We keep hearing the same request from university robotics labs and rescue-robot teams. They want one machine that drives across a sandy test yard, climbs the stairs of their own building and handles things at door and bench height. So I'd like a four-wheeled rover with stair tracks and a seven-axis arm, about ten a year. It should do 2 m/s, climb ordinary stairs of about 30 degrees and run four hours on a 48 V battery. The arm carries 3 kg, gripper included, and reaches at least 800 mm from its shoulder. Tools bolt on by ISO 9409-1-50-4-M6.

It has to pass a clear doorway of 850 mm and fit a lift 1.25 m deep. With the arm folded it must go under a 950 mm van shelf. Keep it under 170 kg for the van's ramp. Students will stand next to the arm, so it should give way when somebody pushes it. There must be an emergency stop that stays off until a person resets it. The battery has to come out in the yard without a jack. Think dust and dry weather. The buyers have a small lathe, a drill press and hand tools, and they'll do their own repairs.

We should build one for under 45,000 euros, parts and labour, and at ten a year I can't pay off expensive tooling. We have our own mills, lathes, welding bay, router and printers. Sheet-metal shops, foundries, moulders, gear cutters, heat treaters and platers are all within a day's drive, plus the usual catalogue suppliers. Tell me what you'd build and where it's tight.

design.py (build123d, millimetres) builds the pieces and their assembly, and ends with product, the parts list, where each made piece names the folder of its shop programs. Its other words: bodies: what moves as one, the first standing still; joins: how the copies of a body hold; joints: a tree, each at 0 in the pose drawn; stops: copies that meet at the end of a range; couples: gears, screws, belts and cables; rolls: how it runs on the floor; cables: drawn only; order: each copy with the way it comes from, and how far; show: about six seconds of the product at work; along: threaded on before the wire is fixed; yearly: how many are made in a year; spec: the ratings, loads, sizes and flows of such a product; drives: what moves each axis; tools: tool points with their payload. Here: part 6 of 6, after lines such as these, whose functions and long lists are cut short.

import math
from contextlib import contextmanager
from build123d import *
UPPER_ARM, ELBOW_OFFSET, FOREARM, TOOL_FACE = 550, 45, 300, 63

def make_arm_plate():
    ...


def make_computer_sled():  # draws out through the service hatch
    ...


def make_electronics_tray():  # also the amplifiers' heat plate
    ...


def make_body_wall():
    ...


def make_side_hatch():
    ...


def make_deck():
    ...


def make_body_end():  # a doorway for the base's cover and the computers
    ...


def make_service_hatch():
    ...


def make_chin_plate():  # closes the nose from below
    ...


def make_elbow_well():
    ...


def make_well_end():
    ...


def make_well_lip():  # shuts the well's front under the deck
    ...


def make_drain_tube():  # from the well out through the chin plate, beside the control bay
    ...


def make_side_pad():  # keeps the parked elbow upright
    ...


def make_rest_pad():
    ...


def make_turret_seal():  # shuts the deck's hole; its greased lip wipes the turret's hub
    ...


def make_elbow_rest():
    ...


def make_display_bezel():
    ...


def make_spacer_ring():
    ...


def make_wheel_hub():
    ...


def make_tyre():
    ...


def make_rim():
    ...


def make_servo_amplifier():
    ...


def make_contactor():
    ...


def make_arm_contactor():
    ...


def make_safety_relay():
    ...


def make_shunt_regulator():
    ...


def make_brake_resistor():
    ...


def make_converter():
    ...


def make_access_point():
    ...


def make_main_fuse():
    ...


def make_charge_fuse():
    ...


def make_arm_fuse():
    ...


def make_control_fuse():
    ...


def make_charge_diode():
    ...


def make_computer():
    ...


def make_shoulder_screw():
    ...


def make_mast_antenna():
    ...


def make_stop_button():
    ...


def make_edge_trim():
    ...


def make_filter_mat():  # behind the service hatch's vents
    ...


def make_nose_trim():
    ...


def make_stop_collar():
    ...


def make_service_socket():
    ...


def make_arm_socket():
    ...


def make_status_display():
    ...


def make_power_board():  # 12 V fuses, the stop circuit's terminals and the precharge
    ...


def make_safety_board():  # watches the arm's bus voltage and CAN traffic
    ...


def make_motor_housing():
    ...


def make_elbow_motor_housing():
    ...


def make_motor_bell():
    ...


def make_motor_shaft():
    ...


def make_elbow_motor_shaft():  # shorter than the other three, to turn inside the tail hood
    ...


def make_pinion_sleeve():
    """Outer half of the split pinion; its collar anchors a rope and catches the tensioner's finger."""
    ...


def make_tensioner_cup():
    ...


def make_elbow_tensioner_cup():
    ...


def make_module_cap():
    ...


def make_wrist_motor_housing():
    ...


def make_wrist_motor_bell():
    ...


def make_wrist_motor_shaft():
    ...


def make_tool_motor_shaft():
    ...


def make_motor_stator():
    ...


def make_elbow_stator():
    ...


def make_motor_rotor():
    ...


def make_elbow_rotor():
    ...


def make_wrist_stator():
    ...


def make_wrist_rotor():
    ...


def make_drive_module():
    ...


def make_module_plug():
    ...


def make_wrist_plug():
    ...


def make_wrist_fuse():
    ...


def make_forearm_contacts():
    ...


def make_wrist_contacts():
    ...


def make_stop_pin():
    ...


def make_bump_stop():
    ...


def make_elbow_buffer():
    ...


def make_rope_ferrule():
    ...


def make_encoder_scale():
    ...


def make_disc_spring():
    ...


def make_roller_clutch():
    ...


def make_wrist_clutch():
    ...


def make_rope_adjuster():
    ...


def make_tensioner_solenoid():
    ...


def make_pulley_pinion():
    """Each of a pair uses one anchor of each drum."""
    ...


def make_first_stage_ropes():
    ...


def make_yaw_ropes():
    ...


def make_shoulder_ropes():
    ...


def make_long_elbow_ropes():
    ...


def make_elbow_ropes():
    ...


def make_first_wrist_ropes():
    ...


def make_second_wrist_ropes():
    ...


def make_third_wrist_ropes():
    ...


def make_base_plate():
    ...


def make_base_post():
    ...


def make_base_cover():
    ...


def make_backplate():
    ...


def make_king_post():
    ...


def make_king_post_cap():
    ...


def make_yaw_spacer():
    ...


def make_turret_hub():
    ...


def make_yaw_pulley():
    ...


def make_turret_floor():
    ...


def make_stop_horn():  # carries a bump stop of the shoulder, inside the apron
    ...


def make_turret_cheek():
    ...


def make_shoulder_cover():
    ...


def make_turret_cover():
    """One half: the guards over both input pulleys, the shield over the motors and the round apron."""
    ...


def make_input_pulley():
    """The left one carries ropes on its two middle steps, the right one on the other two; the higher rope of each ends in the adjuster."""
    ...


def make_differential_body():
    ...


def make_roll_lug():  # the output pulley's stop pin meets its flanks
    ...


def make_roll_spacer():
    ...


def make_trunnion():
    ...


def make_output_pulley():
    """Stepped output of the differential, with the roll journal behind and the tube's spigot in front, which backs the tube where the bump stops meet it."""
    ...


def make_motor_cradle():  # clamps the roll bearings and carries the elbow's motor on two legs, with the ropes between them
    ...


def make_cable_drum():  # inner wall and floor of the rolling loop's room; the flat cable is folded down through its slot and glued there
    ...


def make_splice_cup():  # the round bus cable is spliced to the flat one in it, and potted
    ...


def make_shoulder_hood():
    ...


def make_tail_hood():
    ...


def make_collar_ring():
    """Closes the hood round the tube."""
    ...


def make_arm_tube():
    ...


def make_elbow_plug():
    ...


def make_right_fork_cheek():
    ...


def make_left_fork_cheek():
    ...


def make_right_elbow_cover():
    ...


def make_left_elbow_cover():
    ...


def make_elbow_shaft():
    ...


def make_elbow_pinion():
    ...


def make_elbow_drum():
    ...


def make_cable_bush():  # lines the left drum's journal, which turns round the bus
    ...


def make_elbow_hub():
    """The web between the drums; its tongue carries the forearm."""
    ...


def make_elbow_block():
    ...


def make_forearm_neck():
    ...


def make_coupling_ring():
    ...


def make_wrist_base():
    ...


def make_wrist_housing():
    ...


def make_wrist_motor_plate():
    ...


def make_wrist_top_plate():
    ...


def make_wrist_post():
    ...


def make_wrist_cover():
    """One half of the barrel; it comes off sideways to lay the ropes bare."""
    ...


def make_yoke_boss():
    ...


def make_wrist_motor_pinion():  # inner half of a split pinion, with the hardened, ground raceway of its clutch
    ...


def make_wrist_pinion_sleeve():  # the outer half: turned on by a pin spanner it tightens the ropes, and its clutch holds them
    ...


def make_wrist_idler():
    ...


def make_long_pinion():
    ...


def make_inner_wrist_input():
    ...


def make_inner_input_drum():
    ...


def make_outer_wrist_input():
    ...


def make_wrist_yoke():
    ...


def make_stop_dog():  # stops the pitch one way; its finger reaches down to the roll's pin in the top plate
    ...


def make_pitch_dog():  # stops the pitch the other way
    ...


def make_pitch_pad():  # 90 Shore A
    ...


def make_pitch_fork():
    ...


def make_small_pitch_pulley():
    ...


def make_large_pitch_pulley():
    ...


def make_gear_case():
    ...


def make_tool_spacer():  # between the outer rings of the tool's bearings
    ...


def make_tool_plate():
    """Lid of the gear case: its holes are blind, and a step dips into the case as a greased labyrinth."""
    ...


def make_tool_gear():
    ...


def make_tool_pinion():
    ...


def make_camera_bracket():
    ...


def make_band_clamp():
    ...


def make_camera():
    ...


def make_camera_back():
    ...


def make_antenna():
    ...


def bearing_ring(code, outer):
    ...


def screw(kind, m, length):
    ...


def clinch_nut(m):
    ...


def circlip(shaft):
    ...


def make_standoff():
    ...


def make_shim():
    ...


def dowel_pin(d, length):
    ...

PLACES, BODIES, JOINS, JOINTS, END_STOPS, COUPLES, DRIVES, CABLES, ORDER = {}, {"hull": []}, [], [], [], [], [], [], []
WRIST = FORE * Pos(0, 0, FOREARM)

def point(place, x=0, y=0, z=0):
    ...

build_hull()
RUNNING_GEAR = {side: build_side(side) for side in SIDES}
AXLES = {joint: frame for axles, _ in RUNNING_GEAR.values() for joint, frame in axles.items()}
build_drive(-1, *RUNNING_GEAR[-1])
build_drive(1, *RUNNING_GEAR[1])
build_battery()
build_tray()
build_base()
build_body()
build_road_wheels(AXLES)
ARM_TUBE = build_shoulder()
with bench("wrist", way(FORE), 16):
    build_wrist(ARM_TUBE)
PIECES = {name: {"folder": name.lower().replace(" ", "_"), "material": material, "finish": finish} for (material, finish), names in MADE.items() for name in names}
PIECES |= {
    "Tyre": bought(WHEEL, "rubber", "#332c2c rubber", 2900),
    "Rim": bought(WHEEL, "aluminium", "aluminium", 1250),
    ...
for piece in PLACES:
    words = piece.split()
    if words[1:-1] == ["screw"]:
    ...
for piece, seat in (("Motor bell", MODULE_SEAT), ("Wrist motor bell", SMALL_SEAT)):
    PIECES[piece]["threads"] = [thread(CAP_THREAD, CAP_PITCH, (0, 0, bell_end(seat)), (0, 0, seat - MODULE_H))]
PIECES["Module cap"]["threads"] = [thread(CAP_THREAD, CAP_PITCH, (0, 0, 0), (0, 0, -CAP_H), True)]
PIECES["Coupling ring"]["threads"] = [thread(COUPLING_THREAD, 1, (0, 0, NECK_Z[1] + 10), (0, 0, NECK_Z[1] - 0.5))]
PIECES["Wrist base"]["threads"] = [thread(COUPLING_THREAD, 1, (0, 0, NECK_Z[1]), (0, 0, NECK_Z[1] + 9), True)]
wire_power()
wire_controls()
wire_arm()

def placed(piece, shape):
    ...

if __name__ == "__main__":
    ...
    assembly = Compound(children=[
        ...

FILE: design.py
        *placed("Countersunk screw M4x14", screw("Countersunk", 4, 14)),  # Countersunk screw M4x14
        *placed("Electronics tray", make_electronics_tray()),  # Electronics tray
        *placed("Safety relay", make_safety_relay()),  # Safety relay
        *placed("Edge trim", make_edge_trim()),  # Edge trim
        *placed("Standoff", make_standoff()),  # Standoff
        *placed("Power board", make_power_board()),  # Power board
        *placed("Servo amplifier", make_servo_amplifier()),  # Servo amplifier
        *placed("Button screw M4x8", screw("Button", 4, 8)),  # Button screw M4x8
        *placed("Contactor", make_contactor()),  # Contactor
        *placed("Arm contactor", make_arm_contactor()),  # Arm contactor
        *placed("Converter", make_converter()),  # Converter
        *placed("Main fuse", make_main_fuse()),  # Main fuse
        *placed("Charge fuse", make_charge_fuse()),  # Charge fuse
        *placed("Control fuse", make_control_fuse()),  # Control fuse
        *placed("Charge diode", make_charge_diode()),  # Charge diode
        *placed("Arm fuse", make_arm_fuse()),  # Arm fuse
        *placed("Base plate", make_base_plate()),  # Base plate
        *placed("Motor housing", make_motor_housing()),  # Motor housing
        *placed("Bearing 6803 outer ring", bearing_ring("6803", outer=True)),  # Bearing 6803 outer ring
        *placed("Bearing 6803 inner ring", bearing_ring("6803", outer=False)),  # Bearing 6803 inner ring
        *placed("Motor stator", make_motor_stator()),  # Motor stator
        *placed("Motor shaft", make_motor_shaft()),  # Motor shaft
        *placed("Motor rotor", make_motor_rotor()),  # Motor rotor
        *placed("Bearing 688 outer ring", bearing_ring("688", outer=True)),  # Bearing 688 outer ring
        *placed("Bearing 688 inner ring", bearing_ring("688", outer=False)),  # Bearing 688 inner ring
        *placed("Motor bell", make_motor_bell()),  # Motor bell
        *placed("Encoder scale", make_encoder_scale()),  # Encoder scale
        *placed("Drive module", make_drive_module()),  # Drive module
        *placed("Disc spring", make_disc_spring()),  # Disc spring
        *placed("Module cap", make_module_cap()),  # Module cap
        *placed("Module plug", make_module_plug()),  # Module plug
        *placed("Pinion sleeve", make_pinion_sleeve()),  # Pinion sleeve
        *placed("Roller clutch", make_roller_clutch()),  # Roller clutch
        *placed("Bearing 71805 outer ring", bearing_ring("71805", outer=True)),  # Bearing 71805 outer ring
        *placed("Bearing 71805 inner ring", bearing_ring("71805", outer=False)),  # Bearing 71805 inner ring
        *placed("Spacer ring", make_spacer_ring()),  # Spacer ring
        *placed("Pulley pinion", make_pulley_pinion()),  # Pulley pinion
        *placed("Circlip 25", circlip(25)),  # Circlip 25
        *placed("First stage ropes", make_first_stage_ropes()),  # First stage ropes
        *placed("Tensioner cup", make_tensioner_cup()),  # Tensioner cup
        *placed("Tensioner solenoid", make_tensioner_solenoid()),  # Tensioner solenoid
        *placed("Cap screw M3x25", screw("Cap", 3, 25)),  # Cap screw M3x25
        *placed("King post", make_king_post()),  # King post
        *placed("Cap screw M6x20", screw("Cap", 6, 20)),  # Cap screw M6x20
        *placed("Stop pin", make_stop_pin()),  # Stop pin
        *placed("Turret hub", make_turret_hub()),  # Turret hub
        *placed("Bearing 6812 outer ring", bearing_ring("6812", outer=True)),  # Bearing 6812 outer ring
        *placed("Bearing 6812 inner ring", bearing_ring("6812", outer=False)),  # Bearing 6812 inner ring
        *placed("Yaw spacer", make_yaw_spacer()),  # Yaw spacer
        *placed("Yaw pulley", make_yaw_pulley()),  # Yaw pulley
        *placed("King post cap", make_king_post_cap()),  # King post cap
        *placed("Yaw ropes", make_yaw_ropes()),  # Yaw ropes
        *placed("Backplate", make_backplate()),  # Backplate
        *placed("Arm socket", make_arm_socket()),  # Arm socket
        *placed("Safety board", make_safety_board()),  # Safety board
        *placed("Button screw M4x10", screw("Button", 4, 10)),  # Button screw M4x10
        *placed("Base post", make_base_post()),  # Base post
        *placed("Arm plate", make_arm_plate()),  # Arm plate
        *placed("Shoulder screw", make_shoulder_screw()),  # Shoulder screw
        *placed("Cap screw M8x80", screw("Cap", 8, 80)),  # Cap screw M8x80
        *placed("Shunt regulator", make_shunt_regulator()),  # Shunt regulator
        *placed("Brake resistor", make_brake_resistor()),  # Brake resistor
        *placed("Access point", make_access_point()),  # Access point
        *placed("Body wall", make_body_wall()),  # Body wall
        *placed("Body end", make_body_end()),  # Body end
        *placed("Chin plate", make_chin_plate()),  # Chin plate
        *placed("Deck", make_deck()),  # Deck
        *placed("Clinch nut M3", clinch_nut(3)),  # Clinch nut M3
        *placed("Elbow well", make_elbow_well()),  # Elbow well
        *placed("Well end", make_well_end()),  # Well end
        *placed("Well lip", make_well_lip()),  # Well lip
        *placed("Drain tube", make_drain_tube()),  # Drain tube

        *placed("Nose trim", make_nose_trim()),  # Nose trim
        *placed("Rest pad", make_rest_pad()),  # Rest pad
        *placed("Side pad", make_side_pad()),  # Side pad
        *placed("Turret seal", make_turret_seal()),  # Turret seal
        *placed("Elbow rest", make_elbow_rest()),  # Elbow rest
        *placed("Countersunk screw M4x10", screw("Countersunk", 4, 10)),  # Countersunk screw M4x10
        *placed("Stop collar", make_stop_collar()),  # Stop collar
        *placed("Stop button", make_stop_button()),  # Stop button
        *placed("Display bezel", make_display_bezel()),  # Display bezel
        *placed("Countersunk screw M3x12", screw("Countersunk", 3, 12)),  # Countersunk screw M3x12
        *placed("Status display", make_status_display()),  # Status display
        *placed("Service socket", make_service_socket()),  # Service socket
        *placed("Computer sled", make_computer_sled()),  # Computer sled
        *placed("Computer", make_computer()),  # Computer
        *placed("Button screw M4x12", screw("Button", 4, 12)),  # Button screw M4x12
        *placed("Base cover", make_base_cover()),  # Base cover
        *placed("Service hatch", make_service_hatch()),  # Service hatch
        *placed("Filter mat", make_filter_mat()),  # Filter mat
        *placed("Mast antenna", make_mast_antenna()),  # Mast antenna
        *placed("Side hatch", make_side_hatch()),  # Side hatch
        *placed("Wheel hub", make_wheel_hub()),  # Wheel hub
        *placed("Rim", make_rim()),  # Rim
        *placed("Tyre", make_tyre()),  # Tyre
        *placed("Turret floor", make_turret_floor()),  # Turret floor
        *placed("Cap screw M5x20", screw("Cap", 5, 20)),  # Cap screw M5x20
        *placed("Stop horn", make_stop_horn()),  # Stop horn
        *placed("Bump stop", make_bump_stop()),  # Bump stop
        *placed("Differential body", make_differential_body()),  # Differential body
        *placed("Bearing 6816 outer ring", bearing_ring("6816", outer=True)),  # Bearing 6816 outer ring
        *placed("Bearing 6816 inner ring", bearing_ring("6816", outer=False)),  # Bearing 6816 inner ring
        *placed("Roll spacer", make_roll_spacer()),  # Roll spacer
        *placed("Roll lug", make_roll_lug()),  # Roll lug
        *placed("Cap screw M3x16", screw("Cap", 3, 16)),  # Cap screw M3x16
        *placed("Output pulley", make_output_pulley()),  # Output pulley
        *placed("Motor cradle", make_motor_cradle()),  # Motor cradle
        *placed("Elbow motor housing", make_elbow_motor_housing()),  # Elbow motor housing
        *placed("Elbow stator", make_elbow_stator()),  # Elbow stator
        *placed("Elbow motor shaft", make_elbow_motor_shaft()),  # Elbow motor shaft
        *placed("Elbow rotor", make_elbow_rotor()),  # Elbow rotor
        *placed("Elbow tensioner cup", make_elbow_tensioner_cup()),  # Elbow tensioner cup
        *placed("Wrist fuse", make_wrist_fuse()),  # Wrist fuse
        *placed("Cable drum", make_cable_drum()),  # Cable drum
        *placed("Cap screw M3x12", screw("Cap", 3, 12)),  # Cap screw M3x12
        *placed("Tail hood", make_tail_hood()),  # Tail hood
        *placed("Shoulder hood", make_shoulder_hood()),  # Shoulder hood
        *placed("Collar ring", make_collar_ring()),  # Collar ring
        *placed("Trunnion", make_trunnion()),  # Trunnion
        *placed("Splice cup", make_splice_cup()),  # Splice cup
        *placed("Cap screw M3x10", screw("Cap", 3, 10)),  # Cap screw M3x10
        *placed("Input pulley", make_input_pulley()),  # Input pulley
        *placed("Rope adjuster", make_rope_adjuster()),  # Rope adjuster
        *placed("Turret cheek", make_turret_cheek()),  # Turret cheek
        *placed("Bearing 6805 outer ring", bearing_ring("6805", outer=True)),  # Bearing 6805 outer ring
        *placed("Bearing 6805 inner ring", bearing_ring("6805", outer=False)),  # Bearing 6805 inner ring
        *placed("Shoulder ropes", make_shoulder_ropes()),  # Shoulder ropes
        *placed("Turret cover", make_turret_cover()),  # Turret cover
        *placed("Elbow hub", make_elbow_hub()),  # Elbow hub
        *placed("Elbow drum", make_elbow_drum()),  # Elbow drum
        *placed("Cable bush", make_cable_bush()),  # Cable bush
        *placed("Countersunk screw M4x30", screw("Countersunk", 4, 30)),  # Countersunk screw M4x30
        *placed("Elbow block", make_elbow_block()),  # Elbow block
        *placed("Dowel pin 3x8", dowel_pin(3, 8)),  # Dowel pin 3x8
        *placed("Forearm neck", make_forearm_neck()),  # Forearm neck
        *placed("Coupling ring", make_coupling_ring()),  # Coupling ring
        *placed("Cap screw M4x25", screw("Cap", 4, 25)),  # Cap screw M4x25
        *placed("Forearm contacts", make_forearm_contacts()),  # Forearm contacts
        *placed("Left fork cheek", make_left_fork_cheek()),  # Left fork cheek
        *placed("Bearing 6804 outer ring", bearing_ring("6804", outer=True)),  # Bearing 6804 outer ring
        *placed("Bearing 6804 inner ring", bearing_ring("6804", outer=False)),  # Bearing 6804 inner ring
        *placed("Elbow shaft", make_elbow_shaft()),  # Elbow shaft
        *placed("Shim", make_shim()),  # Shim
        *placed("Elbow pinion", make_elbow_pinion()),  # Elbow pinion
        *placed("Bearing 6800 outer ring", bearing_ring("6800", outer=True)),  # Bearing 6800 outer ring
        *placed("Bearing 6800 inner ring", bearing_ring("6800", outer=False)),  # Bearing 6800 inner ring
        *placed("Elbow plug", make_elbow_plug()),  # Elbow plug
        *placed("Countersunk screw M4x16", screw("Countersunk", 4, 16)),  # Countersunk screw M4x16
        *placed("Right fork cheek", make_right_fork_cheek()),  # Right fork cheek
        *placed("Arm tube", make_arm_tube()),  # Arm tube
        *placed("Elbow ropes", make_elbow_ropes()),  # Elbow ropes
        *placed("Long elbow ropes", make_long_elbow_ropes()),  # Long elbow ropes
        *placed("Left elbow cover", make_left_elbow_cover()),  # Left elbow cover
        *placed("Button screw M3x10", screw("Button", 3, 10)),  # Button screw M3x10
        *placed("Right elbow cover", make_right_elbow_cover()),  # Right elbow cover
        *placed("Dowel pin 6x24", dowel_pin(6, 24)),  # Dowel pin 6x24
        *placed("Cap screw M6x30", screw("Cap", 6, 30)),  # Cap screw M6x30
        *placed("Cap screw M4x12", screw("Cap", 4, 12)),  # Cap screw M4x12
        *placed("Shoulder cover", make_shoulder_cover()),  # Shoulder cover
        *placed("Wrist motor plate", make_wrist_motor_plate()),  # Wrist motor plate
        *placed("Wrist motor housing", make_wrist_motor_housing()),  # Wrist motor housing
        *placed("Bearing 684 outer ring", bearing_ring("684", outer=True)),  # Bearing 684 outer ring
        *placed("Bearing 684 inner ring", bearing_ring("684", outer=False)),  # Bearing 684 inner ring
        *placed("Wrist stator", make_wrist_stator()),  # Wrist stator
        *placed("Wrist motor shaft", make_wrist_motor_shaft()),  # Wrist motor shaft
        *placed("Wrist rotor", make_wrist_rotor()),  # Wrist rotor
        *placed("Wrist motor bell", make_wrist_motor_bell()),  # Wrist motor bell
        *placed("Wrist plug", make_wrist_plug()),  # Wrist plug
        *placed("Wrist motor pinion", make_wrist_motor_pinion()),  # Wrist motor pinion
        *placed("Countersunk screw M3x10", screw("Countersunk", 3, 10)),  # Countersunk screw M3x10
        *placed("Wrist housing", make_wrist_housing()),  # Wrist housing
        *placed("Elbow buffer", make_elbow_buffer()),  # Elbow buffer
        *placed("Wrist base", make_wrist_base()),  # Wrist base
        *placed("Cap screw M4x16", screw("Cap", 4, 16)),  # Cap screw M4x16
        *placed("Wrist contacts", make_wrist_contacts()),  # Wrist contacts
        *placed("Cap screw M4x14", screw("Cap", 4, 14)),  # Cap screw M4x14
        *placed("Wrist pinion sleeve", make_wrist_pinion_sleeve()),  # Wrist pinion sleeve
        *placed("Wrist clutch", make_wrist_clutch()),  # Wrist clutch
        *placed("Circlip 6", circlip(6)),  # Circlip 6
        *placed("Wrist idler", make_wrist_idler()),  # Wrist idler
        *placed("Rope ferrule", make_rope_ferrule()),  # Rope ferrule
        *placed("Set screw M3x4", screw("Set", 3, 4)),  # Set screw M3x4
        *placed("Long pinion", make_long_pinion()),  # Long pinion
        *placed("Wrist post", make_wrist_post()),  # Wrist post
        *placed("Wrist top plate", make_wrist_top_plate()),  # Wrist top plate
        *placed("Dowel pin 4x12", dowel_pin(4, 12)),  # Dowel pin 4x12
        *placed("Bearing 6707 outer ring", bearing_ring("6707", outer=True)),  # Bearing 6707 outer ring
        *placed("Bearing 6707 inner ring", bearing_ring("6707", outer=False)),  # Bearing 6707 inner ring
        *placed("Inner wrist input", make_inner_wrist_input()),  # Inner wrist input
        *placed("Outer wrist input", make_outer_wrist_input()),  # Outer wrist input
        *placed("Bearing 6705 outer ring", bearing_ring("6705", outer=True)),  # Bearing 6705 outer ring
        *placed("Bearing 6705 inner ring", bearing_ring("6705", outer=False)),  # Bearing 6705 inner ring
        *placed("Inner input drum", make_inner_input_drum()),  # Inner input drum
        *placed("Bearing 6801 outer ring", bearing_ring("6801", outer=True)),  # Bearing 6801 outer ring
        *placed("Bearing 6801 inner ring", bearing_ring("6801", outer=False)),  # Bearing 6801 inner ring
        *placed("Wrist yoke", make_wrist_yoke()),  # Wrist yoke
        *placed("Yoke boss", make_yoke_boss()),  # Yoke boss
        *placed("Circlip 12", circlip(12)),  # Circlip 12
        *placed("Cap screw M4x70", screw("Cap", 4, 70)),  # Cap screw M4x70
        *placed("Stop dog", make_stop_dog()),  # Stop dog
        *placed("Pitch pad", make_pitch_pad()),  # Pitch pad
        *placed("Pitch dog", make_pitch_dog()),  # Pitch dog
        *placed("First wrist ropes", make_first_wrist_ropes()),  # First wrist ropes
        *placed("Second wrist ropes", make_second_wrist_ropes()),  # Second wrist ropes
        *placed("Pitch fork", make_pitch_fork()),  # Pitch fork
        *placed("Small pitch pulley", make_small_pitch_pulley()),  # Small pitch pulley
        *placed("Third wrist ropes", make_third_wrist_ropes()),  # Third wrist ropes
        *placed("Large pitch pulley", make_large_pitch_pulley()),  # Large pitch pulley
        *placed("Countersunk screw M3x22", screw("Countersunk", 3, 22)),  # Countersunk screw M3x22
        *placed("Wrist cover", make_wrist_cover()),  # Wrist cover
        *placed("Camera bracket", make_camera_bracket()),  # Camera bracket
        *placed("Band clamp", make_band_clamp()),  # Band clamp
        *placed("Camera", make_camera()),  # Camera
        *placed("Camera back", make_camera_back()),  # Camera back
        *placed("Antenna", make_antenna()),  # Antenna
        *placed("Hexagon screw M6x16", screw("Hexagon", 6, 16)),  # Hexagon screw M6x16
        *placed("Tool spacer", make_tool_spacer()),  # Tool spacer
        *placed("Gear case", make_gear_case()),  # Gear case
        *placed("Tool motor shaft", make_tool_motor_shaft()),  # Tool motor shaft
        *placed("Tool pinion", make_tool_pinion()),  # Tool pinion
        *placed("Countersunk screw M3x8", screw("Countersunk", 3, 8)),  # Countersunk screw M3x8
        *placed("Countersunk screw M3x14", screw("Countersunk", 3, 14)),  # Countersunk screw M3x14
        *placed("Tool plate", make_tool_plate()),  # Tool plate
        *placed("Tool gear", make_tool_gear()),  # Tool gear
    ])

product = {
    "name": "Four-wheeled rover with stair tracks and a seven-axis arm",
    "yearly": 10,
    "pieces": PIECES,
    "bodies": BODIES,
    "joins": JOINS,
    "joints": JOINTS,
    "stops": END_STOPS,
    "couples": COUPLES,
    "drives": DRIVES,
    "tools": [{"on": "Tool plate-1", "at": point(WRIST, z=TOOL_FACE), "payload_kg": 3}],
    "rolls": {"along": [0, -1, 0], "wheels": [[joint, f"Tyre-{k + 1}"] for k, joint in enumerate(AXLES)]},
    # 48 V, 80 A, 16 mm2: battery, main fuse, safety contactor, and on to each branch's own fuse. The charge socket reaches the main fuse through an ideal
    #   diode and a 20 A fuse, so its contacts are dead without a charger.
    # 48 V, 2 x 25 A (40 A peak), 16 mm2: safety contactor to both servo amplifiers, black leads back to the battery; one orange hybrid cable takes phases (4 mm2),
    #   encoder and brake to each gear motor. The shunt regulator holds this bus under 56 V when the drives brake.
    # 48 V, 10 A fuse, 1 mm2: safety contactor, arm fuse, arm contactor, arm socket, safety board, then the grey bus (power, CAN and the camera's 12 V) from plug
    #   to plug: base, both shoulder motors and, over the arm roll's rolling loop of three flat layers (48 V and return of 1 mm2 each, signals), the elbow.
    #   A 3 A fuse there guards the thinner leads (0.25 mm2) to the ring connector, both wrist motors and, by a flat cable along the axes of wrist roll
    #   and pitch, tool roll. Each module drives its motor and tensioner solenoid and reads its encoder.
    #   The arm has no brakes. When its contactor drops, the back contact lays the brake resistor across the bus; the motors feed it through the modules'
    #   diodes, and the fully loaded arm sinks at about 1 rad/s onto its rest or bump stops.
    # 48 V, 5 A fuse: main fuse, control fuse, main switch, then the gauge, the precharge and the converter, whose return goes to the left amplifier's minus.
    # 12 V, 10 A: converter to the power board, which fuses both computers (4.2 A), the lamps, safety board and camera (1.8 A) and the stop circuit.
    #   Each stop button opens both input channels of the safety relay, which a 12-core lead joins to the board. Either channel drops both of its outputs, and they
    #   stay off: one feeds the safety contactor; the other the amplifiers' torque enable and the arm contactor, whose coil also runs through the latching arm switch
    #   and the safety board's relay. The relay closes again only on a press and release of Restart, after both channels have opened and closed, and while the mirror
    #   contacts show both contactors open; so a bridged channel, a welded contact or a jammed button bars the restart. The bus then charges through 68 ohms for
    #   a second before the contactors close. The third button starts the computer.
    # 5 V, 1.5 A: the vehicle's computer feeds the access point and both displays over their data cables; a coaxial lead runs to the antenna on the stern.
    #   CAN joins the vehicle's computer to the amplifiers, the arm's to its socket.
    "cables": CABLES,
    "order": ORDER,
    "show": [{"move": {"roll": 500}, "seconds": 1.2},
             {"move": {"shoulder pitch": -115, "elbow": -80}, "seconds": 1.2},
             {"move": {"base yaw": 100, "shoulder pitch": -175, "elbow": -115, "wrist pitch": -50}, "seconds": 1.5},
             {"move": {"arm roll": 50, "wrist roll": -120, "wrist pitch": 45, "tool roll": 150}, "seconds": 1.2},
             {"move": {"base yaw": 0, "shoulder pitch": -90, "arm roll": 0, "elbow": -40, "wrist roll": 0, "wrist pitch": 0, "tool roll": 0}, "seconds": 1.3},
             {"move": {"shoulder pitch": 0, "elbow": 0}, "seconds": 0.8}],
    "spec": {"grams": 135000, "size": [767, 1095, 827], "volts": 48, "run_hours": 4},
}
